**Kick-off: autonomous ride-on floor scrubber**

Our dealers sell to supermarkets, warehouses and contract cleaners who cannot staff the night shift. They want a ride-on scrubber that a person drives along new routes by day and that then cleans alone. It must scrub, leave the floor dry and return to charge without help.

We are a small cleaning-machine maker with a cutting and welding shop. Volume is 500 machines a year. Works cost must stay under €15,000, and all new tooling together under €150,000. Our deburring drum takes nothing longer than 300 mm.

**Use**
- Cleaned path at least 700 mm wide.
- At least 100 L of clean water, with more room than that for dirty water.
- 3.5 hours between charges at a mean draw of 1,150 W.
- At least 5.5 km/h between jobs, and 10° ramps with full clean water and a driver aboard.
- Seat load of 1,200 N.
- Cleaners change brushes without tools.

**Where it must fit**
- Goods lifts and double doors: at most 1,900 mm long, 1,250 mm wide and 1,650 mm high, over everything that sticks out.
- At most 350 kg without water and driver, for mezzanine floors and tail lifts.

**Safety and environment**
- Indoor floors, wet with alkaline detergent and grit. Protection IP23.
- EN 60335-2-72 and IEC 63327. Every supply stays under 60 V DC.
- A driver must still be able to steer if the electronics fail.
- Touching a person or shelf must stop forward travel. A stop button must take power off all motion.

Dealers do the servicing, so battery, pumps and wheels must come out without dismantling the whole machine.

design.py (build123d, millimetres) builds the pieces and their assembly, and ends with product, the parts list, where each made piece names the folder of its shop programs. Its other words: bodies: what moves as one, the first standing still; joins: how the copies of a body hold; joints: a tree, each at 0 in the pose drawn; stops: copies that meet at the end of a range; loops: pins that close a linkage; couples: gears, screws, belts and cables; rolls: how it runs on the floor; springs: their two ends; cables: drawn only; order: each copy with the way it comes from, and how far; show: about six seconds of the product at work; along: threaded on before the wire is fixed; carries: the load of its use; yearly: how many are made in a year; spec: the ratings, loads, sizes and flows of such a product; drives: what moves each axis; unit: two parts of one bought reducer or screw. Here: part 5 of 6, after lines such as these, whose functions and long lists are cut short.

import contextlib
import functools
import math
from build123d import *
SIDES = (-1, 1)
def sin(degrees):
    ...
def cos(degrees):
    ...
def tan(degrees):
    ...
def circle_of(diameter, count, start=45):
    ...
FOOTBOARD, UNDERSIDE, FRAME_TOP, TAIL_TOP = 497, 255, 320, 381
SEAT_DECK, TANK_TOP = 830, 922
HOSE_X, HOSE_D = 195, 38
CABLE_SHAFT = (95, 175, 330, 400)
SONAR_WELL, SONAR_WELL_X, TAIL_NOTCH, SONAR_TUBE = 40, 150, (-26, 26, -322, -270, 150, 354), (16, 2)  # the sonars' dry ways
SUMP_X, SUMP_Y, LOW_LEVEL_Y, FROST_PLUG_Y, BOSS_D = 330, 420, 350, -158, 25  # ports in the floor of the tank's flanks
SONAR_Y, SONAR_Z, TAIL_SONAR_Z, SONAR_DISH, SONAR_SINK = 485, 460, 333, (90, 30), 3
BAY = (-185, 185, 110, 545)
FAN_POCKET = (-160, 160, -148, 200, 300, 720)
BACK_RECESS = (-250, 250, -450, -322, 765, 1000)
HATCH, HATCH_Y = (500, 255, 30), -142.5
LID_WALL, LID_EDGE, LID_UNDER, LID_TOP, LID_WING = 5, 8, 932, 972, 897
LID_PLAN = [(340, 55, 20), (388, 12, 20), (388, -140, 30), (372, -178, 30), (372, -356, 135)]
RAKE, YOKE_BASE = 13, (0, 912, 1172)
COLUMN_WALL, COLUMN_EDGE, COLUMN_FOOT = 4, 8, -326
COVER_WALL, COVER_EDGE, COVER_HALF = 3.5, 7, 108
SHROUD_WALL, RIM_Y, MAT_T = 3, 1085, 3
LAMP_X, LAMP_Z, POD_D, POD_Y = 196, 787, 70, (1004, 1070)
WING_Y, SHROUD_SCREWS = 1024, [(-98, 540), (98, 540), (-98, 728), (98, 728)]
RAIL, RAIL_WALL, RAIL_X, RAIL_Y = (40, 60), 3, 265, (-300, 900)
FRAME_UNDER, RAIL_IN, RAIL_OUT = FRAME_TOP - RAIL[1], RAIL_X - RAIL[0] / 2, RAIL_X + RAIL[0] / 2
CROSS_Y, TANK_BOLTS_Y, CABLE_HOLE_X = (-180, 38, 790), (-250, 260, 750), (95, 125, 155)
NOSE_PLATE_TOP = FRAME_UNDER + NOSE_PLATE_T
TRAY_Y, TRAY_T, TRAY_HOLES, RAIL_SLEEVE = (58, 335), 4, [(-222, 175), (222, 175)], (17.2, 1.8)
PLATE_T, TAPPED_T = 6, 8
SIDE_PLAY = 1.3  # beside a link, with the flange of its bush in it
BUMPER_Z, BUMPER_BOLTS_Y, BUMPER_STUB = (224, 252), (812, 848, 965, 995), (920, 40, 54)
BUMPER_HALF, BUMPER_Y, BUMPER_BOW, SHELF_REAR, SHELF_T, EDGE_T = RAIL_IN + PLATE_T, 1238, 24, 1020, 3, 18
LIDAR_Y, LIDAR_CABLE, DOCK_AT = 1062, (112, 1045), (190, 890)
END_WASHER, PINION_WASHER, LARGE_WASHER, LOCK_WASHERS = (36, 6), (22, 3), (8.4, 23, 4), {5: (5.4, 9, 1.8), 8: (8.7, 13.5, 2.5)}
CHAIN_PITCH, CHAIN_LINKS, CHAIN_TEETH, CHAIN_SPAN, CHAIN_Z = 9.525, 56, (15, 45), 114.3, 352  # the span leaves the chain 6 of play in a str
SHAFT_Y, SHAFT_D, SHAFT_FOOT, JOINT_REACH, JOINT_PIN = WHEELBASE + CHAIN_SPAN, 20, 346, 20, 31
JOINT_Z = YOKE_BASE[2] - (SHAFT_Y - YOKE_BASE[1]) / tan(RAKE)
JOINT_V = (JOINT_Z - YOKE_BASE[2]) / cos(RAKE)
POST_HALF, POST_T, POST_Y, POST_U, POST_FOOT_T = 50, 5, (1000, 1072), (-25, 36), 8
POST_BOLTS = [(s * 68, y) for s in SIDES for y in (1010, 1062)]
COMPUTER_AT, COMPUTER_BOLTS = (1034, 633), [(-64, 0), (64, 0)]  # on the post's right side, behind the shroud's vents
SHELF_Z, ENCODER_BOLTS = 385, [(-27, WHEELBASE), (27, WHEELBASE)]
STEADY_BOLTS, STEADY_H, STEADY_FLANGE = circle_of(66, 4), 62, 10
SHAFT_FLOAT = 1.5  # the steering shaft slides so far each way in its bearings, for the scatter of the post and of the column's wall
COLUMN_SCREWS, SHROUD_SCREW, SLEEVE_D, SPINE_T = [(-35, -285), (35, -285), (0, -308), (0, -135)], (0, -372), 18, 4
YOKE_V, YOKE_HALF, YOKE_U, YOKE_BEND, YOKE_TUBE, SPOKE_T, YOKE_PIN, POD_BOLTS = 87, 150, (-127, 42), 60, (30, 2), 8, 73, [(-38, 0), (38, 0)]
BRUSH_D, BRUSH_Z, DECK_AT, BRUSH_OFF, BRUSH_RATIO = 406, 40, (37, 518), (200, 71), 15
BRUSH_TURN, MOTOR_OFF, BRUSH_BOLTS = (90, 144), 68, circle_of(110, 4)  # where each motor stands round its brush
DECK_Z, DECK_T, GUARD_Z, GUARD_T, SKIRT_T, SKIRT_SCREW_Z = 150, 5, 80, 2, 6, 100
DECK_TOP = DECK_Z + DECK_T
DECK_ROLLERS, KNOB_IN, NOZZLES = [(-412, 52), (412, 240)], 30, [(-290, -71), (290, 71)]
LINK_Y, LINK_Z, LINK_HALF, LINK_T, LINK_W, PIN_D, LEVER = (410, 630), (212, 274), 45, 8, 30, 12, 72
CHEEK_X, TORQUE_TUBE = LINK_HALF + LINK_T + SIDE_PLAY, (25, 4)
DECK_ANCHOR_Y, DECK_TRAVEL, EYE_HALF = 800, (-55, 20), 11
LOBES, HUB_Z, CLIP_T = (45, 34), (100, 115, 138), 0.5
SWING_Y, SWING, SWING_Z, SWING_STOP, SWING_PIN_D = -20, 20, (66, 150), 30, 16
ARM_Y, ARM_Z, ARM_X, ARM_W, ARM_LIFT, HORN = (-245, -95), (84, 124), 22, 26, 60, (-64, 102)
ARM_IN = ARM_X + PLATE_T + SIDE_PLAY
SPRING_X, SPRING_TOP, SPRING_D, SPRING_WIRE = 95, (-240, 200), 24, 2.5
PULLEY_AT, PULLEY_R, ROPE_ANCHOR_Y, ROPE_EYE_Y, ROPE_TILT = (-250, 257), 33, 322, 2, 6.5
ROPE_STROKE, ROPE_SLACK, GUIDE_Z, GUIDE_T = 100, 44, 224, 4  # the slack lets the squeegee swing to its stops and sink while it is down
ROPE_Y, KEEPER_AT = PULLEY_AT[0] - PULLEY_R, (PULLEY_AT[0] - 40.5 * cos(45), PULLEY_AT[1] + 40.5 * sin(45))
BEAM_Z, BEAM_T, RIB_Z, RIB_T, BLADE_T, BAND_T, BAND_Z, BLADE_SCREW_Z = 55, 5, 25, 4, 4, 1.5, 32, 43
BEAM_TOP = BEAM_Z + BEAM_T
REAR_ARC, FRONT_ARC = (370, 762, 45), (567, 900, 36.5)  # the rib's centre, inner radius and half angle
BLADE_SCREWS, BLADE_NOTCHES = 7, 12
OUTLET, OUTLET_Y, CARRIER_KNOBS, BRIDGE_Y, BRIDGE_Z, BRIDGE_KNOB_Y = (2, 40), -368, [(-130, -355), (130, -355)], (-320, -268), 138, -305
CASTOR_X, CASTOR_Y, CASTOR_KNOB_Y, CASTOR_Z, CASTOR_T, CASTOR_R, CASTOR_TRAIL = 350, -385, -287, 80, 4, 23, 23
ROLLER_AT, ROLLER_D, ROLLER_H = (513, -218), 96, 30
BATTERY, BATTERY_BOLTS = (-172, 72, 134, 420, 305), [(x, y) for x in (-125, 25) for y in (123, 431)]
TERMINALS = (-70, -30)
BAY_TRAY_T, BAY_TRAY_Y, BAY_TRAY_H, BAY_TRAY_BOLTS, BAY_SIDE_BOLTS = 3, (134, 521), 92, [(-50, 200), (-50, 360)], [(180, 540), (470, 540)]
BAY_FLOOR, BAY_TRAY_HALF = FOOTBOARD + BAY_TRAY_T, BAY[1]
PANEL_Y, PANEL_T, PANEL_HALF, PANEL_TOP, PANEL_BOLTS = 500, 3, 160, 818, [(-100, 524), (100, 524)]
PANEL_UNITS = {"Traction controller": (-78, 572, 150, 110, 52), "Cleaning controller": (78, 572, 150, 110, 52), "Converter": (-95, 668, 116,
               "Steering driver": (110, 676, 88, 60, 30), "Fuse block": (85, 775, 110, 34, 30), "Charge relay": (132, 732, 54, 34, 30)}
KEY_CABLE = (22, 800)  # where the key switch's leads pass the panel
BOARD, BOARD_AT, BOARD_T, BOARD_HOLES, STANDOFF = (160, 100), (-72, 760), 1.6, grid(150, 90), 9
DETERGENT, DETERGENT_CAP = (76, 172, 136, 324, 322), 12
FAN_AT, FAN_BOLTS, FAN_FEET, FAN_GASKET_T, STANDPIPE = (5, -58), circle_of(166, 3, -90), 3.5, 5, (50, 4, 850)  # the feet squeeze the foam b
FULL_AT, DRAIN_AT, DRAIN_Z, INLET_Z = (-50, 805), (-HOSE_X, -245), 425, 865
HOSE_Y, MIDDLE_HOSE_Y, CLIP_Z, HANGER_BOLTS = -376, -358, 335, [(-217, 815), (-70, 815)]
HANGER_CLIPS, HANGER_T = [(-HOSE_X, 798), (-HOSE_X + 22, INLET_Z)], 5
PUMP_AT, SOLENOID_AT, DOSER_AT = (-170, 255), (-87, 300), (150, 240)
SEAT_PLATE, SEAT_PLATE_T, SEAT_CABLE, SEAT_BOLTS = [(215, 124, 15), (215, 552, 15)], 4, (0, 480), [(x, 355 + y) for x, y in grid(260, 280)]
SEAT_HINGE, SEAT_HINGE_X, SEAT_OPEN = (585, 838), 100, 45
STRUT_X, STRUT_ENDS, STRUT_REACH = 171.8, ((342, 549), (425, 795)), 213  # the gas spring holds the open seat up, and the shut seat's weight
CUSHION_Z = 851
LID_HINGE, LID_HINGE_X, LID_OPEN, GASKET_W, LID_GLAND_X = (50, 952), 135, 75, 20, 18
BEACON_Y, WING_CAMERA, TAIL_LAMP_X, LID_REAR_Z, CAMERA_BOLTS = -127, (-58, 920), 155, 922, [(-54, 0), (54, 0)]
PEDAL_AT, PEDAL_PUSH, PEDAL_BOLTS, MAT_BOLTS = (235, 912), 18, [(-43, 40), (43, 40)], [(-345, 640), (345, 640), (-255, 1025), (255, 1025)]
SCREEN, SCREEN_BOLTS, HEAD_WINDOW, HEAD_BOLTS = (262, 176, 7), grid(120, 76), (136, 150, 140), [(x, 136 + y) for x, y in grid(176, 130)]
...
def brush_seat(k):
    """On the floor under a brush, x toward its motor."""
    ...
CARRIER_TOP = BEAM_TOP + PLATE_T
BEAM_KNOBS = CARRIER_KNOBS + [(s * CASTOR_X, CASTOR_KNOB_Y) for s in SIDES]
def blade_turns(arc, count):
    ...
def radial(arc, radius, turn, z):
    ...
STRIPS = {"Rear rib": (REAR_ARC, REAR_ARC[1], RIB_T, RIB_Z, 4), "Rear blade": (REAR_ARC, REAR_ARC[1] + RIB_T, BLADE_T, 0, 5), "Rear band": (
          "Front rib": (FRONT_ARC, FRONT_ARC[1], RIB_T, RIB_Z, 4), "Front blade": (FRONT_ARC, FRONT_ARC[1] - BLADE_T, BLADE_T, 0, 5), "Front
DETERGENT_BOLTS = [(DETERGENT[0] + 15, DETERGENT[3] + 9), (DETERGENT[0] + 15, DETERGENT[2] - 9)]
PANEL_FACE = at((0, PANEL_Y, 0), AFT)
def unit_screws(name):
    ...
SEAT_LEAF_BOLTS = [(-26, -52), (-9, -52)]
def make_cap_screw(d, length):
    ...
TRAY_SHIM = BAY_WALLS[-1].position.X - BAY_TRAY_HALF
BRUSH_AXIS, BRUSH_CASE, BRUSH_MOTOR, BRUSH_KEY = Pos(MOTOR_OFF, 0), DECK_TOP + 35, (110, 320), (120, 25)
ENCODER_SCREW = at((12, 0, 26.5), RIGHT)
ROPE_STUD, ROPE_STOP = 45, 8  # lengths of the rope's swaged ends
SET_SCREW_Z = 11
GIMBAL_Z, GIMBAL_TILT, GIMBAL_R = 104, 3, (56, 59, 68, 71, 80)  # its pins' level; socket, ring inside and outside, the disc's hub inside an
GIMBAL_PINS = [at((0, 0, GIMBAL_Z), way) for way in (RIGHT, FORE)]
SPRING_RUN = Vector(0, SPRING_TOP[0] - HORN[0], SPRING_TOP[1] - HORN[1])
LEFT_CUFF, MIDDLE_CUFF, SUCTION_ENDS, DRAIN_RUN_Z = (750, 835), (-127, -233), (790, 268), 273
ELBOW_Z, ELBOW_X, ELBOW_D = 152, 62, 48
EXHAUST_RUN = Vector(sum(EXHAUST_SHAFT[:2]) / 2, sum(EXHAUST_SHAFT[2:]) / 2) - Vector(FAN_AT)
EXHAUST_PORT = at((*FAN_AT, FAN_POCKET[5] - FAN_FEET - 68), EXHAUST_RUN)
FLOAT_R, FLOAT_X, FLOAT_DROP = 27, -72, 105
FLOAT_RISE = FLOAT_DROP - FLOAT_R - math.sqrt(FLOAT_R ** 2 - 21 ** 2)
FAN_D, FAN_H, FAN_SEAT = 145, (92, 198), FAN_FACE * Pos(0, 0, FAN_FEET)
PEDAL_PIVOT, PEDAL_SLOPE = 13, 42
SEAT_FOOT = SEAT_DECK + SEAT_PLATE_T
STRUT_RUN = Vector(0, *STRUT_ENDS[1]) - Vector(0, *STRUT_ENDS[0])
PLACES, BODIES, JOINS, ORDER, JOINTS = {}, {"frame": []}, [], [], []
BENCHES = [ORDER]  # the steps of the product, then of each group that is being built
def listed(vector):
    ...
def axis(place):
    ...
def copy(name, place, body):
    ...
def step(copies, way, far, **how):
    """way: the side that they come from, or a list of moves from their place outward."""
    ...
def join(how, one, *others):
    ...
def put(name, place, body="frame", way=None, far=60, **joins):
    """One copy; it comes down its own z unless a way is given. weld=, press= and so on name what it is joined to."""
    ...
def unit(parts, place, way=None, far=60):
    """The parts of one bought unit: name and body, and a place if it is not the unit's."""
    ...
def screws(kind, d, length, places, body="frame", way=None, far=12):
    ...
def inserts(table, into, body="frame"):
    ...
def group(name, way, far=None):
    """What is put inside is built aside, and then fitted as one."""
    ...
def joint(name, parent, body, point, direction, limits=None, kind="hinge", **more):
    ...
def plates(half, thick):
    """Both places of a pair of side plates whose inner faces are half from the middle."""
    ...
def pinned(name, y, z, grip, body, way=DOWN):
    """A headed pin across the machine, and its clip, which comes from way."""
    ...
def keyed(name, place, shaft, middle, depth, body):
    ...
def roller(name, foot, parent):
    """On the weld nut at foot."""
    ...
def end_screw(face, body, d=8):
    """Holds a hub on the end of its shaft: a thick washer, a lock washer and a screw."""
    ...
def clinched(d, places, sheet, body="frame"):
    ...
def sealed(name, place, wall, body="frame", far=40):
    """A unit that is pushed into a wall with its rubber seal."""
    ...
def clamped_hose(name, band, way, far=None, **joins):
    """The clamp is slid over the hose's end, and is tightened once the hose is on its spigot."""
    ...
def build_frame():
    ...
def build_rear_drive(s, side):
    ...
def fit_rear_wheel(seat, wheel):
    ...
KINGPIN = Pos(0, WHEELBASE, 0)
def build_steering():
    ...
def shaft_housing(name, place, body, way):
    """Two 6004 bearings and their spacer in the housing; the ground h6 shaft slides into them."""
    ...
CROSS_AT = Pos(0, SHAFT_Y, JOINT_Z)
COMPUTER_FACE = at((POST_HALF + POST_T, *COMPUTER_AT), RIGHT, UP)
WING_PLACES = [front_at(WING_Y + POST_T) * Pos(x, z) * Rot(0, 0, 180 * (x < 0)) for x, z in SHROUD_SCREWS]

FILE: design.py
def build_post():
    upright, steady = Pos(0, SHAFT_Y, 0), Pos(0, SHAFT_Y, SHELF_Z + PLATE_T)
    with group("post", UP, 200):
        foot = put("Post foot", Pos(0, 0, NOSE_PLATE_TOP))
        sides = [put("Post side", place, way=UP, weld=foot) for place in plates(POST_HALF, POST_T)]
        put("Post shelf", Pos(0, 0, SHELF_Z), way=AFT, far=200, weld=sides)
        put("Post web", front_at(POST_Y[0] + SPINE_T), weld=sides)
        cap = put("Post cap", RAKED * Pos(0, 0, POST_TOP), weld=sides)
        with group("spine", -Plane(RAKED).y_dir, 60):
            plate = put("Post spine", RAKED * front_at(POST_U[0]), weld=[*sides, cap])
            clinched(6, [spine(x, v, -SPINE_T) * FLIP for x, v in (*COLUMN_SCREWS, SHROUD_SCREW)], plate)
        for place, (x, _) in zip(WING_PLACES, SHROUD_SCREWS):
            put("Post wing", place, way=(x, 0, 0), weld=sides[x > 0])
        shaft_housing("lower bearings", steady, "steering shaft", FORE)
        screws("Cap screw", 5, 16, on(steady, STEADY_BOLTS, STEADY_FLANGE))
        put("Steering shaft", upright, "steering shaft", UP, 330)
        put("Shaft circlip", steady * Pos(0, 0, -1.2 - SHAFT_FLOAT), "steering shaft", [(0, 0, -55), (0, 90, 0)], snap="Steering shaft-1")
        put("Shaft circlip", steady * Pos(0, 0, STEADY_H + SHAFT_FLOAT), "steering shaft", [(0, 0, JOINT_Z - SHELF_Z - STEADY_H), (0, 90, 0)], snap="Steering shaft-1")
        put("Key 6x20", upright * at((SHAFT_D / 2 - 3.5, 0, SHAFT_KEY[0]), RIGHT, UP), "steering shaft", [(10, 0, 0), (0, 70, 0)])
        put("Small sprocket", upright * Pos(0, 0, CHAIN_Z), "steering shaft", [(0, 0, -32), (0, 90, 0)])
        screws("Set screw", 6, 8, [upright * at((0, SHAFT_D / 2 + 8, CHAIN_Z + SET_SCREW_Z), FORE)], "steering shaft")
        unit([("Joint fork", "steering shaft"), ("Joint cross", "joint cross"), ("Joint fork", "yoke", CROSS_AT * Rot(RAKE + 180, 0, 0) * Rot(0, 0, 90))], CROSS_AT, [(0, 0, 26), (0, 90, 0)])
        put("Yoke shaft", RAKED, "yoke", far=520)
        put("Shaft circlip", RAKED * Pos(0, 0, -1.2), "yoke", far=110, snap="Yoke shaft-1")
        put("Pin 6x32", at((-16, SHAFT_Y, JOINT_Z - JOINT_PIN), RIGHT), "steering shaft", far=90, press="Steering shaft-1")
        put("Pin 6x32", RAKED * at((0, -16, JOINT_V + JOINT_PIN), FORE), "yoke", far=70, press="Yoke shaft-1")
    screws("Cap screw", 8, 18, on(Pos(), POST_BOLTS, POST_BASE))
    step([copy("Chain", KINGPIN * Pos(0, 0, CHAIN_Z), "frame")], UP, 0, in_place="wound")
    encoder = KINGPIN * Pos(0, 0, SHELF_Z + PLATE_T)
    unit([("Steering encoder", "frame"), ("Encoder hub", "fork")], encoder)
    screws("Set screw", 4, 6, [encoder * ENCODER_SCREW], "fork")
    screws("Cap screw", 4, 8, on(Pos(), ENCODER_BOLTS, SHELF_Z + PLATE_T + 3))
    joint("steering shaft", "frame", "steering shaft", CROSS_AT.position, UP)
    joint("joint cross", "steering shaft", "joint cross", CROSS_AT.position, RIGHT)
    joint("yoke", "frame", "yoke", CROSS_AT.position, axis(RAKED))


def bushed(link, name, half, points, body):
    """Flanged bushes in a link's holes; each flange lies on the face at x = half and points away from the link."""
    for y, z, way in points:
        put(name, at((half, y, z), (way, 0, 0)), body, far=15, press=link)


def build_deck():
    middle = Pos(*DECK_AT, 0)
    for z, body in zip(LINK_Z[::-1], ("upper link", "lower link")):
        with group(body, DOWN, 140):
            tube = put("Torque tube", at((0, LINK_Y[1], z), RIGHT), body)
            if body == "upper link":
                for s, place in zip(SIDES, plates(EYE_HALF, PLATE_T)):
                    put("Lift lever", place * Pos(LINK_Y[1], z), body, (s, 0, 0), weld=tube)
            links = [put("Deck link", place * Pos(LINK_Y[1], z), body, (s, 0, 0), weld=tube) for s, place in zip(SIDES, plates(LINK_HALF, LINK_T))]
            for s, link in zip(SIDES, links):
                bushed(link, "Bush 12x9", s * (LINK_HALF + LINK_T), [(y, z, s) for y in LINK_Y], body)
        pinned("Link pin", LINK_Y[1], z, LINK_GRIP, "frame")
        joint(body, "frame", body, (0, LINK_Y[1], z), RIGHT)
    top = LINK_Z[1] + LEVER
    anchor = at((0, DECK_ANCHOR_Y, top), AFT)
    unit([("Deck actuator", "deck actuator"), ("Deck actuator rod", "deck actuator rod")], anchor, UP)
    pinned("Eye pin", DECK_ANCHOR_Y, top, EYE_GRIP, "frame", UP)
    pinned("Eye pin", LINK_Y[1], top, EYE_GRIP, "upper link")
    with group("deck", DOWN, 200):
        plate = put("Deck plate", middle * Pos(0, 0, DECK_Z), "deck")
        for place in plates(CHEEK_X, PLATE_T):
            put("Deck tower", place, "deck", UP, weld=plate)
        for turn in (0, 180):
            put("Deck band", middle * Rot(0, 0, turn), "deck", DOWN, weld=plate)
        for x, y in DECK_ROLLERS:
            put("Weld nut", middle * Pos(x, y, DECK_TOP), "deck", weld=plate)
        for turn in (0, 180):
            put("Band skirt", middle * Rot(0, 0, turn), "deck", DOWN)
            screws("Button screw", 4, 8, [middle * Rot(0, 0, turn) * p for p in BAND_SCREWS], "deck")
        for k, side in enumerate(("left", "right")):
            seat, brush, rotor = brush_seat(k), f"{side} brush", f"{side} brush rotor"
            unit([("Brush case", "deck"), ("Brush stator", "deck"), ("Brush rotor", rotor), ("Brush output", brush)], seat, far=80)
            screws("Cap screw", 8, 16, [p * FLIP for p in on(seat, BRUSH_BOLTS, DECK_Z)], "deck")
            keyed("Key 6x25", seat, 20, BRUSH_KEY[0], 3.5, brush)
            put("Brush hub", seat, brush, DOWN, 110)
            end_screw(seat * Pos(0, 0, HUB_Z[0]) * FLIP, brush)
            put("Nozzle", middle * Pos(*NOZZLES[k], DECK_TOP), "deck")
            put("Panel nut M12", middle * Pos(*NOZZLES[k], DECK_Z) * FLIP, "deck", far=20)
            joint(brush, "deck", brush, seat.position, UP)
            joint(rotor, "deck", rotor, (seat * BRUSH_AXIS).position, UP)
            roller(f"{side} deck roller", middle * Pos(*DECK_ROLLERS[k], DECK_TOP), "deck")
    for z in LINK_Z:
        head = at((LINK_GRIP / 2, LINK_Y[0], z), RIGHT)
        put("Link pin", head, "deck", [(LINK_GRIP + 10, 0, 0), (0, 0, 130)])
        put("E-clip 9", head * Pos(0, 0, -LINK_GRIP - 1.1) * Rot(0, 0, -90), "deck", UP, 25)
    joint("deck", "upper link", "deck", (0, LINK_Y[0], LINK_Z[1]), RIGHT)
    joint("deck actuator", "frame", "deck actuator", anchor.position, RIGHT)
    joint("deck lift", "deck actuator", "deck actuator rod", anchor.position, AFT, [round(-travel * LEVER / (LINK_Y[1] - LINK_Y[0]), 1) for travel in DECK_TRAVEL[::-1]], "slide")


def fit_brushes():
    for k, side in enumerate(("left", "right")):
        turn = Pos(*DECK_AT, 0) * Rot(0, 0, 180 * k)
        seat, hub, gimbal, disc = brush_seat(k), f"{side} brush", f"{side} gimbal", f"{side} disc"
        *_, clip = unit([("Brush socket", hub), ("Brush gimbal", gimbal), ("Brush disc", disc), ("Brush bristles", disc), ("Brush clip", hub)], seat, DOWN, 90)
        for parent, body, pins in zip((hub, gimbal), (gimbal, disc), GIMBAL_PINS):
            joint(body, parent, body, (seat * pins).position, axis(seat * pins), (-GIMBAL_TILT, GIMBAL_TILT), holds_by="load")
        join("snap", clip, f"Brush hub-{k + 1}")
        with group(f"{side} guard", (2 * k - 1, 0, 0), 200):
            guard = put("Side guard", turn, "deck")
            for place in GUARD_LUGS:
                put("Guard lug", turn * place, "deck", weld=guard)
            put("Side skirt", turn, "deck", DOWN)
            screws("Button screw", 4, 8, [turn * p for p in GUARD_SCREWS], "deck")
        for place in GUARD_LUGS:
            put("Star knob 16", turn * place * Pos(0, 0, DECK_T), "deck", far=25)


def build_squeegee_lift():
    pivot = Pos(0, SWING_Y, 0)
    with group("squeegee linkage", AFT, 420):
        hub = put("Swing hub", pivot, "swing")
        yokes = [put("Swing yoke", pivot * Pos(0, 0, z), "swing", way, weld=hub) for z, way in ((SWING_Z[0] + 4, DOWN), (SWING_Z[1] - 8 - PLATE_T, UP))]
        for place in plates(ARM_X, PLATE_T):
            put("Swing cheek", place, "swing", AFT, weld=yokes)
        for z, way in zip(SWING_Z, (DOWN, UP)):
            put("Bush 16x12", at((0, SWING_Y, z), way), "swing", far=20, press=hub)
        for z, name, way in zip(ARM_Z, ("Lower arm", "Upper arm"), (DOWN, UP)):
            body = name.lower() + "s"
            with group(body, way, 90):
                tie = put("Arm tie", at((0, sum(ARM_Y) / 2, z), RIGHT), body)
                arms = [put(name, place * Pos(ARM_Y[1], z), body, (s, 0, 0), weld=tie) for s, place in zip(SIDES, plates(ARM_IN, PLATE_T))]
                for s, arm in zip(SIDES, arms if name == "Lower arm" else ()):
                    put("Spring peg", at((s * (ARM_IN + PLATE_T), *HORN), (s, 0, 0)), body, weld=arm)
                for s, arm in zip(SIDES, arms):
                    bushed(arm, "Bush 12x7", s * ARM_IN, [(y, z, -s) for y in ARM_Y], body)
            pinned("Arm pin", ARM_Y[1], z, ARM_GRIP, "swing")
        with group("carrier", AFT, 100):
            plate = put("Carrier plate", Pos(0, 0, BEAM_TOP), "squeegee")
            for place in plates(ARM_X - PLATE_T - 0.4, PLATE_T):
                put("Carrier lug", place, "squeegee", UP, weld=plate)
            put("Weld nut", Pos(0, BRIDGE_KNOB_Y, CARRIER_TOP), "squeegee", weld=plate)
            cheeks = [put("Carrier cheek", place, "squeegee", UP) for place in plates(ARM_X, PLATE_T)]
            put("Carrier bridge", Pos(0, 0, BRIDGE_Z), "squeegee", weld=cheeks)
        for z in ARM_Z:
            pinned("Arm pin", ARM_Y[0], z, ARM_GRIP, "squeegee")
    head = pivot * Pos(0, 0, SWING_Z[1] + SIDE_PLAY + 8.2)
    put("Swing pin", head, far=180)
    put("E-clip 12", head * Pos(0, 0, -SWING_GRIP - 1.3) * Rot(0, 0, 90), way=AFT, far=30)
    for s in SIDES:
        put("Squeegee spring", at((s * SPRING_X, *HORN), SPRING_RUN), "lower arms", (s, 0, 0), 40)
    unit([("Rope actuator", "frame"), ("Rope actuator rod", "rope actuator rod")], at((0, ROPE_ANCHOR_Y, ROPE_Z), AFT), [(0, 60 * cos(ROPE_TILT), 60 * sin(ROPE_TILT)), (0, 0, 60)])
    BENCHES[-1][-1]["turn"] = {"at": [0, CROSS_Y[1], ROPE_Z], "axis": RIGHT, "angle": ROPE_TILT}  # its rod goes into the cross member first, and its eye swings down between the lugs
    put("Rope stud", at((0, ROPE_EYE_Y, ROPE_Z), AFT), "rope actuator rod", far=100)
    # The rope's stop is led through the cross member, the guide and the bridge
    put("Rope stop", Pos(0, ROPE_Y, BRIDGE_Z - ROPE_STOP), "squeegee", [(0, BRIDGE_KNOB_Y - ROPE_Y, 0), (0, 0, 40), (0, ROPE_Y - BRIDGE_KNOB_Y, 0), (0, 0, 170)])
    put("Rope pulley", at((0, *PULLEY_AT), RIGHT), "pulley", (0, -1, 1), 110)
    pinned("Eye pin", *PULLEY_AT, EYE_GRIP, "frame")
    keeper = EYE_HALF + PLATE_T
    screws("Cap screw", 6, 45, [at((keeper, *KEEPER_AT), RIGHT)])
    put("Lock nut M6", at((-keeper, *KEEPER_AT), LEFT), far=25)
    # The screw tilts the plate on the lower pin to set the blades' pitch, and the star nut locks it
    put("Star nut", Pos(0, BRIDGE_KNOB_Y, BRIDGE_Z) * FLIP, "squeegee", AFT)
    screws("Hex screw", 8, 80, [Pos(0, BRIDGE_KNOB_Y, BRIDGE_Z + PLATE_T)], "squeegee")
    pinned("Eye pin", ROPE_ANCHOR_Y, ROPE_Z, EYE_GRIP, "frame", UP)
    put("Actuator saddle", Pos(0, SADDLE_Y, TRAY_TOP))
    screws("Cap screw", 4, 6, on(Pos(), [(s * SADDLE_BOLTS, SADDLE_Y) for s in SIDES], TRAY_TOP + 2))
    joint("squeegee swing", "frame", "swing", pivot.position, UP, (-SWING, SWING))
    joint("squeegee arms", "swing", "lower arms", (0, ARM_Y[1], ARM_Z[0]), LEFT)
    joint("upper arms", "swing", "upper arms", (0, ARM_Y[1], ARM_Z[1]), LEFT)
    joint("squeegee carrier", "lower arms", "squeegee", (0, ARM_Y[0], ARM_Z[0]), LEFT)
    joint("squeegee lift", "frame", "rope actuator rod", (0, ROPE_EYE_Y, ROPE_Z), FORE, (0, ROPE_STROKE), "slide")
    joint("pulley", "frame", "pulley", (0, *PULLEY_AT), RIGHT)


def build_pumps():
    top = TRAY_TOP - TRAY_T
    for k, (plate, units) in enumerate((("Pump plate", {"Water pump": PUMP_AT, "Solenoid valve": SOLENOID_AT}), ("Doser plate", {"Dosing pump": DOSER_AT}))):
        with group(plate.lower(), [(0, 0, -47), (0, 220, 0), (0, 0, -100)]):
            put(plate, Pos(0, 0, top - TRAY_T))
            for name, point in units.items():
                put(name, Pos(*point, top))
                screws("Cap screw", 4, 8, on(Pos(*point, top), FOOT_BOLTS, 3))
        screws("Cap screw", 5, 10, [at((x, y, top - TRAY_T), DOWN) for x, y in pump_plate_bolts(k)])


def build_squeegee():
    with group("squeegee", AFT, 260):
        beam = put("Squeegee beam", Pos(0, 0, BEAM_Z), "squeegee")
        outlet = put("Squeegee outlet", Pos(0, OUTLET_Y, BEAM_TOP), "squeegee", weld=beam)
        for end in ("Rear", "Front"):
            put(f"{end} rib", Pos(), "squeegee", DOWN, weld=beam)
        feet = [Pos(s * ROLLER_AT[0], ROLLER_AT[1], BEAM_TOP) for s in SIDES]
        for place in feet + [at((x, y, BEAM_Z), DOWN) for x, y in BEAM_KNOBS]:
            put("Stainless weld nut", place, "squeegee", weld=beam)
        for end, arc in (("Rear", REAR_ARC), ("Front", FRONT_ARC)):
            put(f"{end} blade", Pos(), "squeegee", DOWN)
            put(f"{end} band", Pos(), "squeegee", DOWN)
            _, radius, thick, *_ = STRIPS[f"{end} band"]
            heads = [radial(arc, radius + thick, turn, BLADE_SCREW_Z) if end == "Rear" else radial(arc, radius, turn, BLADE_SCREW_Z) * FLIP for turn in blade_turns(arc, BLADE_SCREWS)]
            screws("Band screw", 4, 10, heads, "squeegee")
        with group("squeegee elbow", UP, 60):
            cuff = put("Squeegee elbow", Pos(0, OUTLET_Y, 0), "squeegee", press=outlet)
            put("Elbow clamp", Pos(0, OUTLET_Y, BEAM_TOP + 18) * Rot(0, 0, 90), "squeegee", DOWN, 25, clamp=cuff)
        for s, side in zip(SIDES, ("left", "right")):
            roller(f"{side} squeegee roller", feet[s > 0], "squeegee")
            stem, swivel, wheel = Pos(s * CASTOR_X, CASTOR_Y, 0), f"{side} castor", f"{side} castor wheel"
            put("Castor bracket", Pos(s * CASTOR_X, 0, 0), "squeegee")
            put("Star knob 16", Pos(s * CASTOR_X, CASTOR_KNOB_Y, BEAM_TOP + CASTOR_T), "squeegee")
            with group(swivel, DOWN, 40):
                axle = stem * at((0, -CASTOR_TRAIL, CASTOR_R), RIGHT)
                unit([("Castor stem", "squeegee"), ("Castor fork", swivel), ("Castor wheel", wheel, axle)], stem)
                put("Nut M8", stem * Pos(0, 0, CASTOR_Z - 4), "squeegee")
            put("Star nut", stem * Pos(0, 0, CASTOR_Z + CASTOR_T), "squeegee")
            joint(swivel, "squeegee", swivel, stem.position, UP)
            joint(wheel, swivel, wheel, axle.position, LEFT)
    for x, y in CARRIER_KNOBS:
        put("Star knob 20", Pos(x, y, CARRIER_TOP), "squeegee", far=30)


def build_clean_tank():
    with group("clean tank", [(0, 0, 215), (0, -1500, 0)]):
        tank = put("Clean tank", Pos())
        inserts(CLEAN_INSERTS, tank)
        put("Filler neck", FILLER, weld=tank)
        put("Filler cap", FILLER)
        put("Strainer valve", CLEAN_OUTLET, weld=tank)
        put("Hose spigot", CLEAN_DRAIN, weld=tank)
        for name, place in zip(("Outlet elbow", "Low level switch", "Frost plug", "Frost plug"), SUMP_PORTS):
            put("Tank boss", place, far=20, weld=tank)
            put(name, place * Pos(0, 0, 2))
        for name, face, run in zip(("Side sonar tube", "Side sonar tube", "Tail sonar tube"), SONARS, SONAR_RUNS):
            put(name, face * Pos(0, 0, -run), far=run + 10, weld=tank)
            put("Sonar pair", face, far=30)
            screws("Button screw", 4, 8, on(face, SONAR_BOLTS, 3))
        put("Hose clip", CLIP_FACE)
        screws("Countersunk screw", 4, 10, [CLIP_FACE * Pos(0, 0, 3.5)])
    for place in CLEAN_INSERTS["M8"][:6]:
        put("Large washer M8", place * Pos(0, 0, RAIL[1]), far=20)
        screws("Cap screw", 8, 75, [place * Pos(0, 0, RAIL[1] + LARGE_WASHER[2])])
    put("Floor mat", TOP_FACE, way=[(0, 0, 2), (0, -560, 0)])
    screws("Button screw", 6, 12, on(TOP_FACE, MAT_BOLTS, MAT_T))
    pedal = TOP_FACE * Pos(*PEDAL_AT)
    parts = unit([("Pedal base", "frame"), ("Pedal", "pedal")], pedal)
    screws("Button screw", 6, 16, on(pedal, PEDAL_BOLTS, 4))
    joint("pedal", "frame", "pedal", (pedal * Pos(0, 0, PEDAL_PIVOT)).position, LEFT, (0, PEDAL_PUSH), holds_by=parts)


STRUT_PINS = [at((BAY_TRAY_HALF - BAY_TRAY_T, *STRUT_ENDS[0]), LEFT), at((STRUT_X - 10.2, *STRUT_ENDS[1]), RIGHT)]


def build_recovery_tank():
    with group("battery tray", UP, 100):
        tray = put("Battery tray", TOP_FACE)
        put("Strut pin", STRUT_PINS[0], weld=tray)
        for place in on(TOP_FACE, DETERGENT_BOLTS):
            put("Clinch stud", place, way=DOWN, far=20, press=tray)
        for place in BAY_WALLS:
            put("Tray shim", place, way=-axis(place), far=20, glue=tray)
    screws("Button screw", 8, 16, on(TOP_FACE, BAY_TRAY_BOLTS, BAY_TRAY_T))
    with group("recovery tank", UP, 480):
        tank = put("Recovery tank", Pos())
        inserts(BLUE_INSERTS, tank)
        put("Hose spigot", BLUE_DRAIN, far=110, weld=tank)
        pipe = put("Standpipe", Pos(*FAN_AT, FAN_POCKET[5]), far=230, weld=tank)
        put("Key tube", KEY_FACE * Pos(0, 0, -KEY_DEEP), weld=tank)
        for name, stays in STAYS.items():
            for place, _ in stays:
                put(name, place, far=STAY_LENGTH[name] + 10, weld=tank)
        top = Pos(*FAN_AT, STANDPIPE[2])
        cage, _, cuff = unit([("Float cage", "frame"), ("Float ball", "float"), ("Float cuff", "frame")], top, far=215)
        join("press", cuff, pipe, cage)
        sealed("Level switch", BLUE_LEVEL, tank, far=80)
        with group("fan", DOWN, 260):
            case, *_ = unit([("Fan case", "frame"), ("Fan stator", "frame"), ("Fan rotor", "fan")], FAN_SEAT)
            put("Fan gasket", FAN_SEAT * FLIP, glue=case)
            clamped_hose("Exhaust hose", EXHAUST_PORT * Pos(0, 0, 91), EXHAUST_RUN, 30, press=case)
        screws("Cap screw", 6, 20, on(FAN_SEAT, FAN_BOLTS, 5))
        put("Hose hanger", front_at(BACK_RECESS[3]))
        screws("Button screw", 6, 16, [p * Pos(0, 0, HANGER_T) for p in HANGER_FACES])
        for name, (x, z), turn in zip(("High cuff clip", "Low cuff clip"), HANGER_CLIPS, (0, 90)):
            place = front_at(BACK_RECESS[3] - HANGER_T) * Pos(x, z) * Rot(0, 0, turn)
            put(name, place)
            screws("Countersunk screw", 4, 8, [place * Pos(0, 0, 3.5)])
    for place in BAY_WALLS:
        put("Large washer M8", place * Pos(0, 0, TRAY_SHIM + BAY_TRAY_T), far=15)
        screws("Button screw", 8, 30, [place * Pos(0, 0, TRAY_SHIM + BAY_TRAY_T + LARGE_WASHER[2])])
    joint("fan", "frame", "fan", FAN_FACE.position, UP)
    joint("float", "frame", "float", (top * Pos(FLOAT_X, 0)).position, UP, (0, round(FLOAT_RISE, 1)), "slide", holds_by="load")
    with group("electrical panel", [(0, -3, 4), (0, 0, 360)]):
        panel = put("Electrical panel", Pos())
        board, units = PANEL_FACE * Pos(*BOARD_AT), {name: PANEL_FACE * Pos(x, z) for name, (x, z, *_) in PANEL_UNITS.items()}
        clinched(4, [p * FLIP for name, place in units.items() for p in on(place, unit_screws(name), -PANEL_T)], panel)
        for place in on(board, BOARD_HOLES, -PANEL_T):
            put("Standoff", place, way=FORE, far=20, press=panel)
        put("Grommet 12x3", PANEL_FACE * Pos(*KEY_CABLE), far=20, press=panel)
        for name, place in units.items():
            put(name, place)
            screws("Cap screw", 4, 8, on(place, unit_screws(name), 3))
        put("Control board", board * Pos(0, 0, STANDOFF))
        screws("Button screw", 3, 6, on(board, BOARD_HOLES, STANDOFF + BOARD_T))
    screws("Button screw", 6, 16, on(TOP_FACE, PANEL_BOLTS, BAY_TRAY_T + PANEL_T))
    put("Key switch", KEY_FACE, far=80)
    put("Panel nut M20", KEY_FACE * Pos(0, 0, -KEY_DEEP) * FLIP, way=[(0, -13, 0), (0, 0, 90)])
    put("Battery", Pos(0, 0, BAY_FLOOR), far=360)
    screws("Cap screw", 8, 25, on(Pos(), BATTERY_BOLTS, BAY_FLOOR + 8.5), far=340)
    put("Detergent tank", Pos(0, 0, BAY_FLOOR), far=360)
    for place in on(Pos(), DETERGENT_BOLTS, BAY_FLOOR + 3.5):
        put("Stop nut", place)
    clamped_hose("Clean drain hose", CLEAN_DRAIN * Pos(0, 0, 12), [(0, 0, -22), (0, -56, 0), (0, 0, -10), (0, -164, 0)], press="Hose spigot-1", clamp=["Hose clip-1", "High cuff clip-1"])
    clamped_hose("Dirty drain hose", BLUE_DRAIN * Pos(0, 0, 14), AFT, 120, press="Hose spigot-2", clamp="Low cuff clip-1")
    hose = put("Suction hose", Pos(), way=AFT, far=120, press=tank)  # it hangs free in its channel, and its whole length gives as the squeegee swings
    put("Debris basket", BLUE_INLET, way=[(0, 48, 0), (0, 0, 170)], press=hose)


def camera(face, body="frame"):
    put("Depth camera", face, body, far=40)
    screws("Button screw", 3, 8, on(face, CAMERA_BOLTS, 3), body)

def build_column():
    put("Computer", COMPUTER_FACE)
    screws("Cap screw", 4, 8, on(COMPUTER_FACE, COMPUTER_BOLTS, 3))
    with group("shroud", AFT, 220):
        shroud = put("Column shroud", Pos())
        for s, side in zip(SIDES, ("left", "right")):
            lamp = at((s * LAMP_X, POD_Y[1] + 3, LAMP_Z), FORE)
            with group(f"{side} lamp", FORE, 40):
                put("Lamp bezel", front_at(POD_Y[1] + 3) * Pos(LAMP_X, LAMP_Z) if s > 0 else FACING * Pos(LAMP_X, LAMP_Z, POD_Y[1]), glue=shroud)
                put("Side lamp", lamp)
                put("Panel nut M22", lamp * Pos(0, 0, -3) * FLIP)
    with group("column", axis(RAKED), 560):
        column = put("Column", Pos())
        inserts(COLUMN_INSERTS, column)
        parts = unit([("Stop switch", "frame"), ("Stop button", "stop button")], STOP_FACE)
        unit([("Screen", "frame"), ("Screen glass", "frame")], SCREEN_FACE)
        screws("Button screw", 4, 8, [p * FLIP for p in on(SCREEN_FACE, SCREEN_BOLTS, -COLUMN_WALL)])
        camera(COLUMN_CAMERA)
        for place in PORTS:
            put("Port cover", place, far=30, press=column)
        flanges = [HEAD_FACE * at((s * (HEAD_BRACKET[0] - HEAD_BRACKET[3]), y, z), (-s, 0, 0)) for s in SIDES for y, z in COVER_SCREWS]
        with group("head bracket", axis(HEAD_FACE), 60):
            bracket = put("Head bracket", HEAD_FACE)
            clinched(3, flanges + [p * FLIP for p in on(HEAD_FACE, SENSOR_HUB_BOLTS + SPEAKER_BOLTS)], bracket)
            for place in flanges:  # peeled to suit the cover's measured width
                put("Cover shim", place * FLIP * Pos(0, 0, HEAD_BRACKET[3]), far=10, glue=bracket)
        screws("Button screw", 4, 8, on(HEAD_FACE, HEAD_BOLTS, HEAD_BRACKET[3]))
        for name, level, bolts in (("Sensor hub", HUB_S, SENSOR_HUB_BOLTS), ("Speaker", SPEAKER_S, SPEAKER_BOLTS)):
            put(name, HEAD_FACE * Pos(0, level, HEAD_BRACKET[3]))
            screws("Button screw", 3, 6, on(HEAD_FACE, bolts, HEAD_BRACKET[3] + 2))
        with group("head cover", axis(HEAD_FACE), 120):
            inserts({"M3": [HEAD_FACE * place for place in COVER_INSERTS["M3"]]}, put("Head cover", HEAD_FACE))
            put("Dome lidar", HEAD_FACE * LIDAR_FACE)
            screws("Button screw", 3, 6, on(HEAD_FACE * LIDAR_FACE, LIDAR_BOLTS, 2))
        screws("Button screw", 3, 8, [HEAD_FACE * at((s * COVER_HALF, y, z), (s, 0, 0)) for s in SIDES for y, z in COVER_SCREWS])
    joint("stop button", "frame", "stop button", STOP_FACE.position, -axis(STOP_FACE), (0, 4), "slide", holds_by=parts)
    for x, v in COLUMN_SCREWS:
        put("Column sleeve" if v < -200 else "Long column sleeve", spine(x, v), far=40)
        screws("Cap screw", 6, 12, [spine(x, v, 3)])
    shaft_housing("upper bearings", RAKED, "yoke", axis(RAKED))
    screws("Cap screw", 5, 20, on(RAKED, STEADY_BOLTS, STEADY_FLANGE))
    with group("yoke", axis(RAKED), 60):
        hub = put("Yoke hub", RAKED, "yoke")
        spoke = put("Yoke spoke", RAKED * Pos(0, 0, YOKE_V - SPOKE_T / 2), "yoke", weld=hub)
        rim = put("Yoke rim", RAKED * Pos(0, 0, YOKE_V), "yoke", weld=spoke)
        for s in SIDES:
            put("Rim plug", RAKED * at((s * YOKE_HALF, YOKE_U[1], YOKE_V), FORE), "yoke", far=30, press=rim)
        put("Switch pod", RAKED * Pos(0, 0, YOKE_V + SPOKE_T / 2), "yoke")
        screws("Cap screw", 5, 16, [p * FLIP for p in on(RAKED, POD_BOLTS, YOKE_V - SPOKE_T / 2)], "yoke")
    put("Pin 6x50", RAKED * at((-25, 0, YOKE_PIN), RIGHT), "yoke", [(56, 0, 0), 90 * Plane(RAKED).y_dir, 300 * axis(RAKED)], press="Yoke shaft-1")


def build_covers():
    with group("nose cover", FORE, 160):
        nose = put("Nose cover", Pos())
        for x, z in SHROUD_SCREWS:
            place = at((x, WING_Y + POST_T, z), FORE)
            put("Insert M6 hot", place * FLIP, far=20, press=put("Nose block", place, way=AFT, glue=nose))
        for x in NOSE_SONARS:
            sealed("Nose sonar", BULGE_FACE * Pos(x, NOSE_SONAR_Z), nose)
        for name, place in (("Headlamp", HEADLAMP_FACE), ("Docking camera", DOCK_FACE), ("Infrared sensor", INFRARED_FACE)):
            sealed(name, place * Pos(0, 0, 0.15), nose)
    for x, z in SHROUD_SCREWS:
        well = at((x, WING_Y - SHROUD_WALL, z), AFT)
        put("Limiter", well, far=110)
        screws("Button screw", 6, 20, [well * Pos(0, 0, 1.2)], far=110)
    put("Column sleeve", spine(*SHROUD_SCREW), far=40)
    screws("Cap screw", 6, 12, [spine(*SHROUD_SCREW, 3)])


def build_lid():
    put("Lid seal", Pos(0, HATCH_Y, TANK_TOP), press="Recovery tank-1")
    hinges = [Pos(s * LID_HINGE_X, *LID_HINGE) for s in SIDES]
    parts = [unit([("Lid hinge", "frame"), ("Lid hinge leaf", "lid")], place) for place in hinges]
    screws("Button screw", 6, 12, [p for place in hinges for p in on(place, LID_HINGE_BOLTS, TANK_TOP + 3 - LID_HINGE[1])])
    with group("lid", UP, 120):
        lid = put("Lid", Pos(), "lid")
        inserts(LID_INSERTS, lid, "lid")
        for face in LID_CAMERAS:
            camera(face, "lid")
        for face in TAIL_LAMPS:
            sealed("Tail lamp", face, lid, "lid")
        for place in LID_GLANDS:
            put("Grommet 16x5", place, "lid", far=20, press=lid)
        beacon = Pos(0, BEACON_Y, LID_TOP)
        unit([("Beacon", "lid"), ("Beacon lens", "lid")], beacon)
        screws("Button screw", 3, 8, on(beacon, BEACON_BOLTS, 3), "lid")
    screws("Button screw", 6, 12, [p * Pos(0, 0, 4) for p in LID_INSERTS["M6 slim"]], "lid")
    joint("lid", "frame", "lid", (0, *LID_HINGE), LEFT, (0, LID_OPEN), holds_by=parts[0])


def build_seat():
    hinges, lower = [Pos(s * SEAT_HINGE_X, *SEAT_HINGE) for s in SIDES], at((STRUT_X, *STRUT_ENDS[0]), STRUT_RUN)
    parts = unit([("Gas spring rod", "gas spring rod"), ("Gas spring", "gas spring")], lower, [(-18, 0, 0), (0, 0, 300)])
    put("E-clip 6", STRUT_PINS[0] * Pos(0, 0, 15.4), way=-Plane(STRUT_PINS[0]).x_dir, far=20)
    for place in hinges:
        put("Seat hinge", place)
        screws("Button screw", 6, 12, on(place, SEAT_HINGE_BOLTS, SEAT_FOOT - SEAT_HINGE[1]))
    with group("seat", [(-52, 0, 0), (0, 0, 80)]):
        plate = put("Seat plate", Pos(0, 0, SEAT_DECK), "seat")
        put("Strut pin", STRUT_PINS[1], "seat", weld=put("Strut lug", side_at(STRUT_X - 10.2 - BAY_TRAY_T), "seat", DOWN, weld=plate))
        clinched(6, [p * FLIP for place in hinges for p in on(place, SEAT_LEAF_BOLTS, SEAT_DECK - SEAT_HINGE[1])], plate, "seat")
        put("Grommet 12x4", Pos(*SEAT_CABLE, SEAT_FOOT), "seat", far=20, press=plate)
        for place in hinges:
            put("Seat hinge leaf", place, "seat")
            screws("Button screw", 6, 12, on(place, SEAT_LEAF_BOLTS, SEAT_FOOT + 3 - SEAT_HINGE[1]), "seat")
        unit([("Seat frame", "seat"), ("Seat cushion", "seat"), ("Seat back", "seat")], Pos())
        screws("Button screw", 8, 12, [at((x, y, SEAT_DECK), DOWN) for x, y in SEAT_BOLTS], "seat")
    for place in hinges:
        put("E-clip 6", place * at((-44.82, 0, 0), LEFT, AFT), way=FORE, far=20)
    put("E-clip 6", STRUT_PINS[1] * Pos(0, 0, 15.4), "seat", -Plane(STRUT_PINS[1]).x_dir, 20)
    joint("seat", "frame", "seat", (0, *SEAT_HINGE), LEFT, (0, SEAT_OPEN), holds_by=parts)
    joint("gas spring foot", "frame", "gas spring rod", lower.position, RIGHT)
    joint("gas spring", "gas spring rod", "gas spring", lower.position, STRUT_RUN.normalized(), kind="slide")


def build_bumper():
    put("Dock contacts", Pos(*DOCK_AT, FRAME_UNDER), way=DOWN)
    screws("Cap screw", 6, 16, [at((x, y, FRAME_UNDER - 8), DOWN) for x, y in DOCK_BOLTS])
    with group("bumper", FORE, 480):
        shelf = put("Bumper shelf", Pos(0, 0, BUMPER_Z[1] - SHELF_T))
        put("Bumper bow", Pos(0, 0, BUMPER_Z[0]), way=DOWN, weld=shelf)
        for s, place in zip(SIDES, plates(RAIL_IN, PLATE_T)):
            arm = put("Bumper arm", place, way=(s, 0, 0), weld=shelf)
            put("Bumper stub", Pos(s * BUMPER_HALF, BUMPER_STUB[0], BUMPER_Z[1] - BUMPER_STUB[1] / 2) * Rot(0, 0, -s * 90), way=(s, 0, 0), weld=arm)
        put("Grommet 12x3", Pos(*LIDAR_CABLE, BUMPER_Z[1]), far=20, press=shelf)
        put("Safety edge", Pos(), way=FORE)
        screws("Button screw", 5, 10, [at((x, BUMPER_Y + BUMPER_BOW - 3, BUMPER_Z[0] + 12), AFT) for x in EDGE_BOLTS])
        put("Scanning lidar", Pos(0, LIDAR_Y, BUMPER_Z[1] - SHELF_T) * FLIP)
        screws("Button screw", 3, 8, on(Pos(), LIDAR_FEET, BUMPER_Z[1]))
    screws("Button screw", 8, 16, [at((s * BUMPER_HALF, y, BUMPER_MID), (s, 0, 0)) for s in SIDES for y in BUMPER_BOLTS_Y])


build_frame()
AXLE_SEATS = {f"{side} wheel": build_rear_drive(s, side) for s, side in zip(SIDES, ("left", "right"))}
build_steering()
build_post()
build_pumps()
build_deck()
build_squeegee_lift()
build_clean_tank()
build_recovery_tank()
build_column()
build_covers()
build_lid()
build_seat()
build_bumper()
fit_brushes()
for wheel, seat in AXLE_SEATS.items():
    fit_rear_wheel(seat, wheel)
build_squeegee()


def placed(name, piece):
    return [place * piece for place in PLACES[name]]


# ---------------------------------------------------------------- cables and lines, but for the suction loop and the lift rope
CABLES = []


def cable(d, *route, finish="black rubber"):
    """Corners of its way, each rounded to over three diameters; a body's name holds for the corners that follow it."""
    body, corners = "frame", []
    for entry in route:
        if isinstance(entry, str):
            body = entry
        else:
            corners.append((body, entry.position if isinstance(entry, Location) else Vector(entry)))
    ways = [(b[1] - a[1]).normalized() for a, b in zip(corners, corners[1:])]
    through = [[corners[0][0], listed(corners[0][1]), listed(ways[0])]]
    for (body, point), before, after in zip(corners[1:], ways, ways[1:]):
        run = max(3.4 * d * tan(before.get_angle(after) / 2), 2)
        through += [[body, listed(point - before * run), listed(before)], [body, listed(point + after * run), listed(after)]]
    CABLES.append({"d": d, "finish": finish, "through": [*through, [corners[-1][0], listed(corners[-1][1]), listed(ways[-1])]]})


def drop(column, row, top, bottom):
    """Down the shaft in the clean tank, each cable in a place of its own."""
    x, y = CABLE_SHAFT[0] + 13 * (column + 1), CABLE_SHAFT[2] + 14 * row + 13
    return (x, y, top), (x, y, bottom)


def socket(k):
    """The plug on connector k of the control board."""
    return (PANEL_FACE * Pos(*BOARD_AT) * Pos(*SOCKETS[k], STANDOFF + BOARD_T + 12)).position


def from_board(k, z, x):
    """From a connector across the front of the battery to x."""
    plug = socket(k)
    return plug, (plug.X, 432, z), (x, 432, z)


def raked(x, u, v):
    return RAKED * Pos(x, u, v)


def head(x, y, z):
    return HEAD_FACE * Pos(x, y, z)


SOCKETS = {name: (x, y) for y, row in ((-41, ("supply", "coil", "bus", "column", "nose")), (41, ("levels", "lid", "seat", "water", "actuators"))) for x, name in zip(range(-54, 55, 27), row)}
SOCKETS.update(pedal=(66, -23), feedback=(68, -9), stop=(-14, -24))
RED_CORE, WATER = "#b3261e rubber", "clear"  # the clear ones are water tubes on push-in fittings
# battery and panel
cable(8, (TERMINALS[1] + 10, 426, 775), (35, 430, 775), (60, 470, 775), finish=RED_CORE)
cable(8, (100, 484, 758), (100, 484, 730), (60, 484, 730), (35, 484, 704), finish=RED_CORE)
cable(8, (0, 470, 648), (-28, 470, 627), finish=RED_CORE)
cable(8, (35, 470, 648), (35, 470, 627), finish=RED_CORE)
cable(8, (TERMINALS[0] - 10, 426, 772), (-135, 428, 750), (-135, 436, 670), (-125, 456, 627))
cable(8, (-15, 470, 545), (15, 470, 545))
cable(5, (-15, 470, 600), (15, 470, 600))
cable(6, (48, 484, 676), (78, 484, 676))
cable(5, (110, 484, 646), (110, 484, 627))
cable(4, (75, 484, 792), (75, 484, 812), (24, 484, 800), (24, 516, 800), (4, 533, 784), finish=RED_CORE)
cable(4, (-4, 533, 782), (20, 520, 800), (20, 480, 800), (20, 476, 735), (-35, 480, 700), (-49, 484, 680), finish=RED_CORE)
cable(4, (-100, 484, 640), (-100, 484, 627))
cable(5, (-126, 468, 680), (-126, 448, 680), (-126, 448, 719), socket("supply"))
cable(4, socket("coil"), (-99, 455, 719), (-40, 455, 690), (-8, 460, 680))
cable(4, socket("bus"), (-72, 445, 719), (-72, 445, 660), (-72, 460, 627))
# traction, brushes, fan and steering
cable(12, (-45, 448, 560), (-15, 440, 560), (108, 440, 560), *drop(0, 1, 560, 288), (-222, 357, 288), (-222, 175, 306), (-222, 175, 209))
cable(12, (-50, 448, 585), (-15, 434, 585), (147, 434, 585), *drop(3, 0, 585, 292), (222, 285, 292), (222, 175, 306), (222, 175, 209))
cable(9, (121, 448, 540), *drop(1, 2, 540, 305), (-225, 371, 305), "deck", (-225, 440, 285), (-195, 470, 285))
cable(9, (134, 448, 525), *drop(3, 3, 525, 305), (147, 450, 305), (225, 490, 305), "deck", (225, 545, 285), (205, 579, 285))
cable(8, (90, 448, 612), (90, 400, 612), (90, 400, 700), (80, 400, 817), (40, 340, 817), (60, 122, 817), (60, 122, 640), (40, 40, 570), (19, -12, 570))
cable(7, (95, 470, 660), (95, 410, 660), *drop(0, 3, 620, 284), (91, 450, 288), (91, 835, 288), (91, 835, 410), (-66, 843, 410))
cable(8, (72, 400, 700), (124, 415, 725), (124, 470, 732), finish=RED_CORE)
cable(8, (140, 470, 732), (140, 420, 725), *drop(2, 3, 660, 290), (115, 450, 290), (115, 700, 290), (125, 745, 292), (125, 832, 292), (190, 868, 290), (190, 868, FRAME_UNDER))
# actuators, pumps and valve
cable(5, *from_board("actuators", 801, 108), *drop(0, 2, 801, 312), (80, 440, 312), (80, 480, 340), (80, 560, 340), (58, 600, 340), (58, 640, 380), (35, 660, 380), "deck actuator", (35, 682, 350))
cable(3, *from_board("feedback", 751, 103), (103, 377, 751), (103, 377, 314), (76, 440, 314), (76, 480, 343), (76, 560, 343), (54, 600, 343), (54, 636, 384), (31, 660, 384), "deck actuator", (28, 682, 350))
cable(5, socket("actuators") + Vector(6, 0, 0), (-12, 440, 793), (108, 425, 793), *drop(0, 0, 793, 296), (80, 284, 296), (52, 279, 292))
cable(5, *from_board("water", 812, 121), *drop(1, 0, 812, 300), (112, 290, 300), (112, 205, 300), (136, 205, 288))
cable(4, (150, 190, 286), (150, 150, 300), (60, 135, 313), (-87, 150, 313), (-87, 286, 302))
cable(4, (-100, 295, 302), (-120, 255, 296), (-146, 245, 290))
cable(10, LEFT_OUTLET * Pos(22, 0, 14), (-265, SUMP_Y, 241), (-190, 347, 247), (195, 347, 247), (260, SUMP_Y - 9, 239), CLEAN_OUTLET * Pos(28, -9, 16), finish=WATER)
cable(10, CLEAN_OUTLET * Pos(28, 9, 16), (255, SUMP_Y + 9, 239), (180, 382, 250), (-90, 382, 255), (-170, 378, 288), (-170, 327, 288), finish=WATER)
cable(10, (-135, 300, 278), (-113, 300, 278), finish=WATER)
cable(8, (-94, 328, 278), (-94, 358, 274), (-120, 366, 232), (-253, 370, 228), "deck", (-253, 447, 218), (-253, 447, 175), finish=WATER)
cable(8, (-80, 328, 278), (-80, 358, 274), (-55, 362, 235), (215, 362, 230), "deck", (290, 500, 205), (327, 589, 215), (327, 589, 175), finish=WATER)
cable(5, (134, DETERGENT[3], 560), *drop(2, 0, 560, 286), (160, 300, 286), (160, 270, 286), finish=WATER)
cable(5, (140, 270, 286), (140, 296, 282), (90, 296, 282), (90, 190, 314), (-30, 190, 314), (-40, 300, 286), (-67, 300, 278), finish=WATER)
# column and head
COMPUTER_FOOT, HUB_FOOT = COMPUTER_AT[1] - 59, HUB_S - 28
cable(9, *from_board("column", 735, 85), *drop(1, 3, 735, 296), (100, 450, 293), (99, 930, 293), (100, 1035, 300), (74, 1048, 440), (72, 1048, COMPUTER_FOOT))
cable(9, (72, 1070, 612), (72, 1097, 655), (30, 1085, 730), raked(30, 15, -380), raked(30, 15, -150), head(30, 30, -55), head(30, 112, -40), head(30, 126, 6), head(30, HUB_FOOT, 18))
cable(4, *from_board("stop", 727, 121), *drop(1, 1, 727, 300), (95, 450, 300), (95, 745, 297), (95, 930, 297), (90, 1060, 305), (62, 1086, 440), (62, 1090, 690), (16, 1085, 735), raked(18, 24, -380), raked(18, 24, -170),
      raked(-10, 75, -110), STOP_FACE * Pos(45, 10, -60), STOP_FACE * Pos(0, 0, -55), STOP_FACE * Pos(0, 0, -34))
cable(5, head(10, HUB_FOOT, 14), head(10, 124, 6), head(10, 118, -22), SCREEN_FACE * Pos(10, 0, -14))
cable(4, head(-10, HUB_FOOT, 14), head(-10, 124, 6), head(-10, 112, -35), head(-10, 0, -45), COLUMN_CAMERA * Pos(-10, 0, -22))
cable(3, head(0, HUB_FOOT, 20), head(0, 113, 20))
cable(5, head(0, HUB_S + 28, 20), head(0, 245, 16), HEAD_FACE * LIDAR_FACE * Pos(0, 0, -22))
for s in SIDES:
    cable(3, head(s * 50, HUB_FOOT, 14), head(s * 50, 124, 6), head(s * 50, 118, -25), PORTS[s > 0] * Pos(0, 0, -14))
# nose, lamps, pedal and bumper
cable(7, *from_board("nose", 719, 134), *drop(2, 2, 719, 278), (108, 450, 280), (108, 700, 280), (123, 745, 283.5), (123, 840, 283.5), (120, 1020, 290), (100, 1095, 342), (60, 1118, 342))
cable(4, (10, 1128, DOCK_EYE_Z), (10, 1100, DOCK_EYE_Z), (70, 1094, 450), (72, 1066, 520), (66, 1062, COMPUTER_FOOT))
cable(5, (-40, 1118, 335), (-62, 1092, 335), (-66, 1040, 405), (-66, 960, 405), (-15, 930, 405))
cable(3, (60, 1128, NOSE_SONAR_Z + 8.5), INFRARED_FACE * Pos(30, 0, -14))
for s in SIDES:
    cable(3, (s * 60, 1128, HEADLAMP_Z + 18.5), (s * 60, 1128, NOSE_SONAR_Z - 8.5))
    cable(3, (s * 68.5, 1128, NOSE_SONAR_Z), (s * 87.5, 1128, NOSE_SONAR_Z))
    cable(3, (s * 70, 1118, 352), (s * 74, 1090, 380), (s * 122, 1072, 490), (s * 122, 1060, 760), (s * 135, 1036, LAMP_Z), (s * LAMP_X, 1036, LAMP_Z), (s * LAMP_X, POD_Y[1] - 13, LAMP_Z))
cable(4, *from_board("pedal", 737, 147), *drop(3, 2, 737, 300), (121, 450, 300), (121, 700, 300), (155, 745, 284), (155, 835, 284), (138, 920, 290), (125, 1020, 305), (100, 1045, 420), (100, 1045, FOOTBOARD + 12),
      (PEDAL_AT[0], 1045, FOOTBOARD + 12), (PEDAL_AT[0], PEDAL_AT[1] + 93, FOOTBOARD + 12))
cable(3, (50, 1118, 330), (70, 1092, 320), (LIDAR_CABLE[0], LIDAR_CABLE[1] + 2, 305), (LIDAR_CABLE[0], LIDAR_CABLE[1] + 2, 236), (22, LIDAR_Y - 4, 236))
cable(4, (20, LIDAR_Y - 11, 236), (LIDAR_CABLE[0], LIDAR_CABLE[1] - 1.8, 236), (LIDAR_CABLE[0], LIDAR_CABLE[1] - 1.8, 310), (86, 1058, 440), (82, 1058, COMPUTER_FOOT))
cable(3, (18, LIDAR_Y + 14, 244), (40, 1200, 244), (40, BUMPER_Y + BUMPER_BOW - 3, 244))
# tanks, seat and lid
cable(4, socket("levels"), (-126, 445, 801), (-126, 410, 815), (FULL_AT[0], 150, 815), (FULL_AT[0], BAY[2] + 7, 812))
cable(4, socket("levels") + Vector(6, 0, 0), (-120, 428, 797), (140, 428, 797), (150, 385, 540), *drop(4, 2, 505, 240), (SUMP_X - 40, LOW_LEVEL_Y, 228), (SUMP_X, LOW_LEVEL_Y, 228), CLEAN_LEVEL * Pos(0, 0, 9))
for s, face, way in zip(SIDES, SONARS, ([(-132, 450, 801)], [(-132, 436, 790), (148, 436, 790)])):
    cable(4, socket("levels") - Vector(6, 0, 0), *way, (s * 162, 478, 760), (s * 162, 478, 535), (s * SONAR_WELL_X, SONAR_Y - 4, 510), (s * SONAR_WELL_X, SONAR_Y, SONAR_Z), face * Pos(0, 0, -12))
cable(4, socket("levels") - Vector(3, 0, 0), (-129, 440, 785), (134, 440, 785), *drop(2, 1, 760, 312), (200, 300, 312), (200, 120, 312), (CABLE_HOLE_X[1], 90, 290), (CABLE_HOLE_X[1], -280, 290), (22, -302, 305), (0, -300, TAIL_SONAR_Z),
      SONARS[2] * Pos(0, 0, -12))
cable(4, socket("seat"), (-72, 460, 801), (-60, 460, 750), (0, 460, 750), "seat", (*SEAT_CABLE, 815), (*SEAT_CABLE, CUSHION_Z))
cable(6, socket("lid"), (-99, 445, 803), (-70, 400, 816), (-LID_GLAND_X, 180, 816), (-LID_GLAND_X, 116, 816), (-LID_GLAND_X, 116, 856), (-LID_GLAND_X, 76, 878), "lid", (-LID_GLAND_X, 78, LID_HINGE[1]), (-LID_GLAND_X, 10, LID_HINGE[1]),
      (0, BEACON_Y, LID_HINGE[1] - 5), (0, BEACON_Y, LID_TOP))
CAMERA_WAY = [(72, 1012, COMPUTER_FOOT), (74, 1012, 440), (112, 1000, 310), (132, 920, 298), (155, 835, 293), (155, 745, 293), (110, 700, 306), (110, 450, 306), *drop(3, 1, 306, 790), (110, 360, 817), (30, 300, 817),
              (LID_GLAND_X, 180, 817), (LID_GLAND_X, 115, 817), (LID_GLAND_X, 115, 856), (LID_GLAND_X, 74, 878)]
for face, (x, z) in zip(LID_CAMERAS, circle_of(4.8, 3, -30)):
    side, beside, high = face.position.X / LID_PLAN[1][0], Vector(x, z, z), LID_TOP - 14
    last = [(side * 345, WING_CAMERA[0], high), (side * 345, WING_CAMERA[0], LID_UNDER - 8), face * Pos(0, 0, -22)] if side else [(LID_GLAND_X, -342, high), (LID_GLAND_X, -342, LID_REAR_Z + 7)]
    cable(4, *[Vector(corner) + beside for corner in CAMERA_WAY], "lid", *[Vector(LID_GLAND_X, y, LID_HINGE[1]) + beside for y in (74, 10)], (LID_GLAND_X, -20, high), *last)
for s in SIDES:
    cable(3, "lid", (0, BEACON_Y, LID_TOP), (0, BEACON_Y, LID_TOP - 14), (s * TAIL_LAMP_X, -342, LID_TOP - 14), (s * TAIL_LAMP_X, -342, LID_REAR_Z + 4))
# the squeegee's lift rope, and the suction hose's loose loop: it is one ribbed hose from the tank to the elbow
CABLES.append({"d": 3, "finish": "steel", "through": [["rope actuator rod", [0, ROPE_EYE_Y - ROPE_STUD, ROPE_Z], AFT], ["frame", [0, PULLEY_AT[0], ROPE_Z], AFT], ["frame", [0, ROPE_Y, PULLEY_AT[1]], DOWN], ["frame", [0, ROPE_Y, GUIDE_Z - 4], DOWN],
                                                       ["swing", [0, ROPE_Y + ROPE_SLACK, (GUIDE_Z + BRIDGE_Z) / 2], DOWN], ["squeegee", [0, ROPE_Y, BRIDGE_Z + PLATE_T], DOWN], ["squeegee", [0, ROPE_Y, BRIDGE_Z - ROPE_STOP], DOWN]]})
CABLES.append({"d": HOSE_D - 2, "finish": "#26272a rubber", "through": [["frame", [HOSE_X, HOSE_Y, SUCTION_ENDS[1]], DOWN], ["squeegee", [ELBOW_X, OUTLET_Y, ELBOW_Z], LEFT]]})


if __name__ == "__main__":
    assembly = Compound(children=[
        *placed("Frame rail", make_frame_rail()),  # Frame rail
        *placed("Rail sleeve", make_rail_sleeve()),  # Rail sleeve
        *placed("Cross member", make_cross_member()),  # Cross member
        *placed("Steering plate", make_steering_plate()),  # Steering plate
        *placed("Stop peg", make_stop_peg()),  # Stop peg
        *placed("Drive plate", make_drive_plate()),  # Drive plate
        *placed("Portal plate", make_portal_plate()),  # Portal plate
        *placed("Swing hanger", make_swing_hanger()),  # Swing hanger
        *placed("Swing lug", make_swing_lug()),  # Swing lug
        *placed("Pump tray", make_pump_tray()),  # Pump tray
        *placed("Pump plate", make_pump_plate()),  # Pump plate
        *placed("Doser plate", make_doser_plate()),  # Doser plate
        *placed("Cap screw M5x10", make_cap_screw(5, 10)),  # Cap screw M5x10
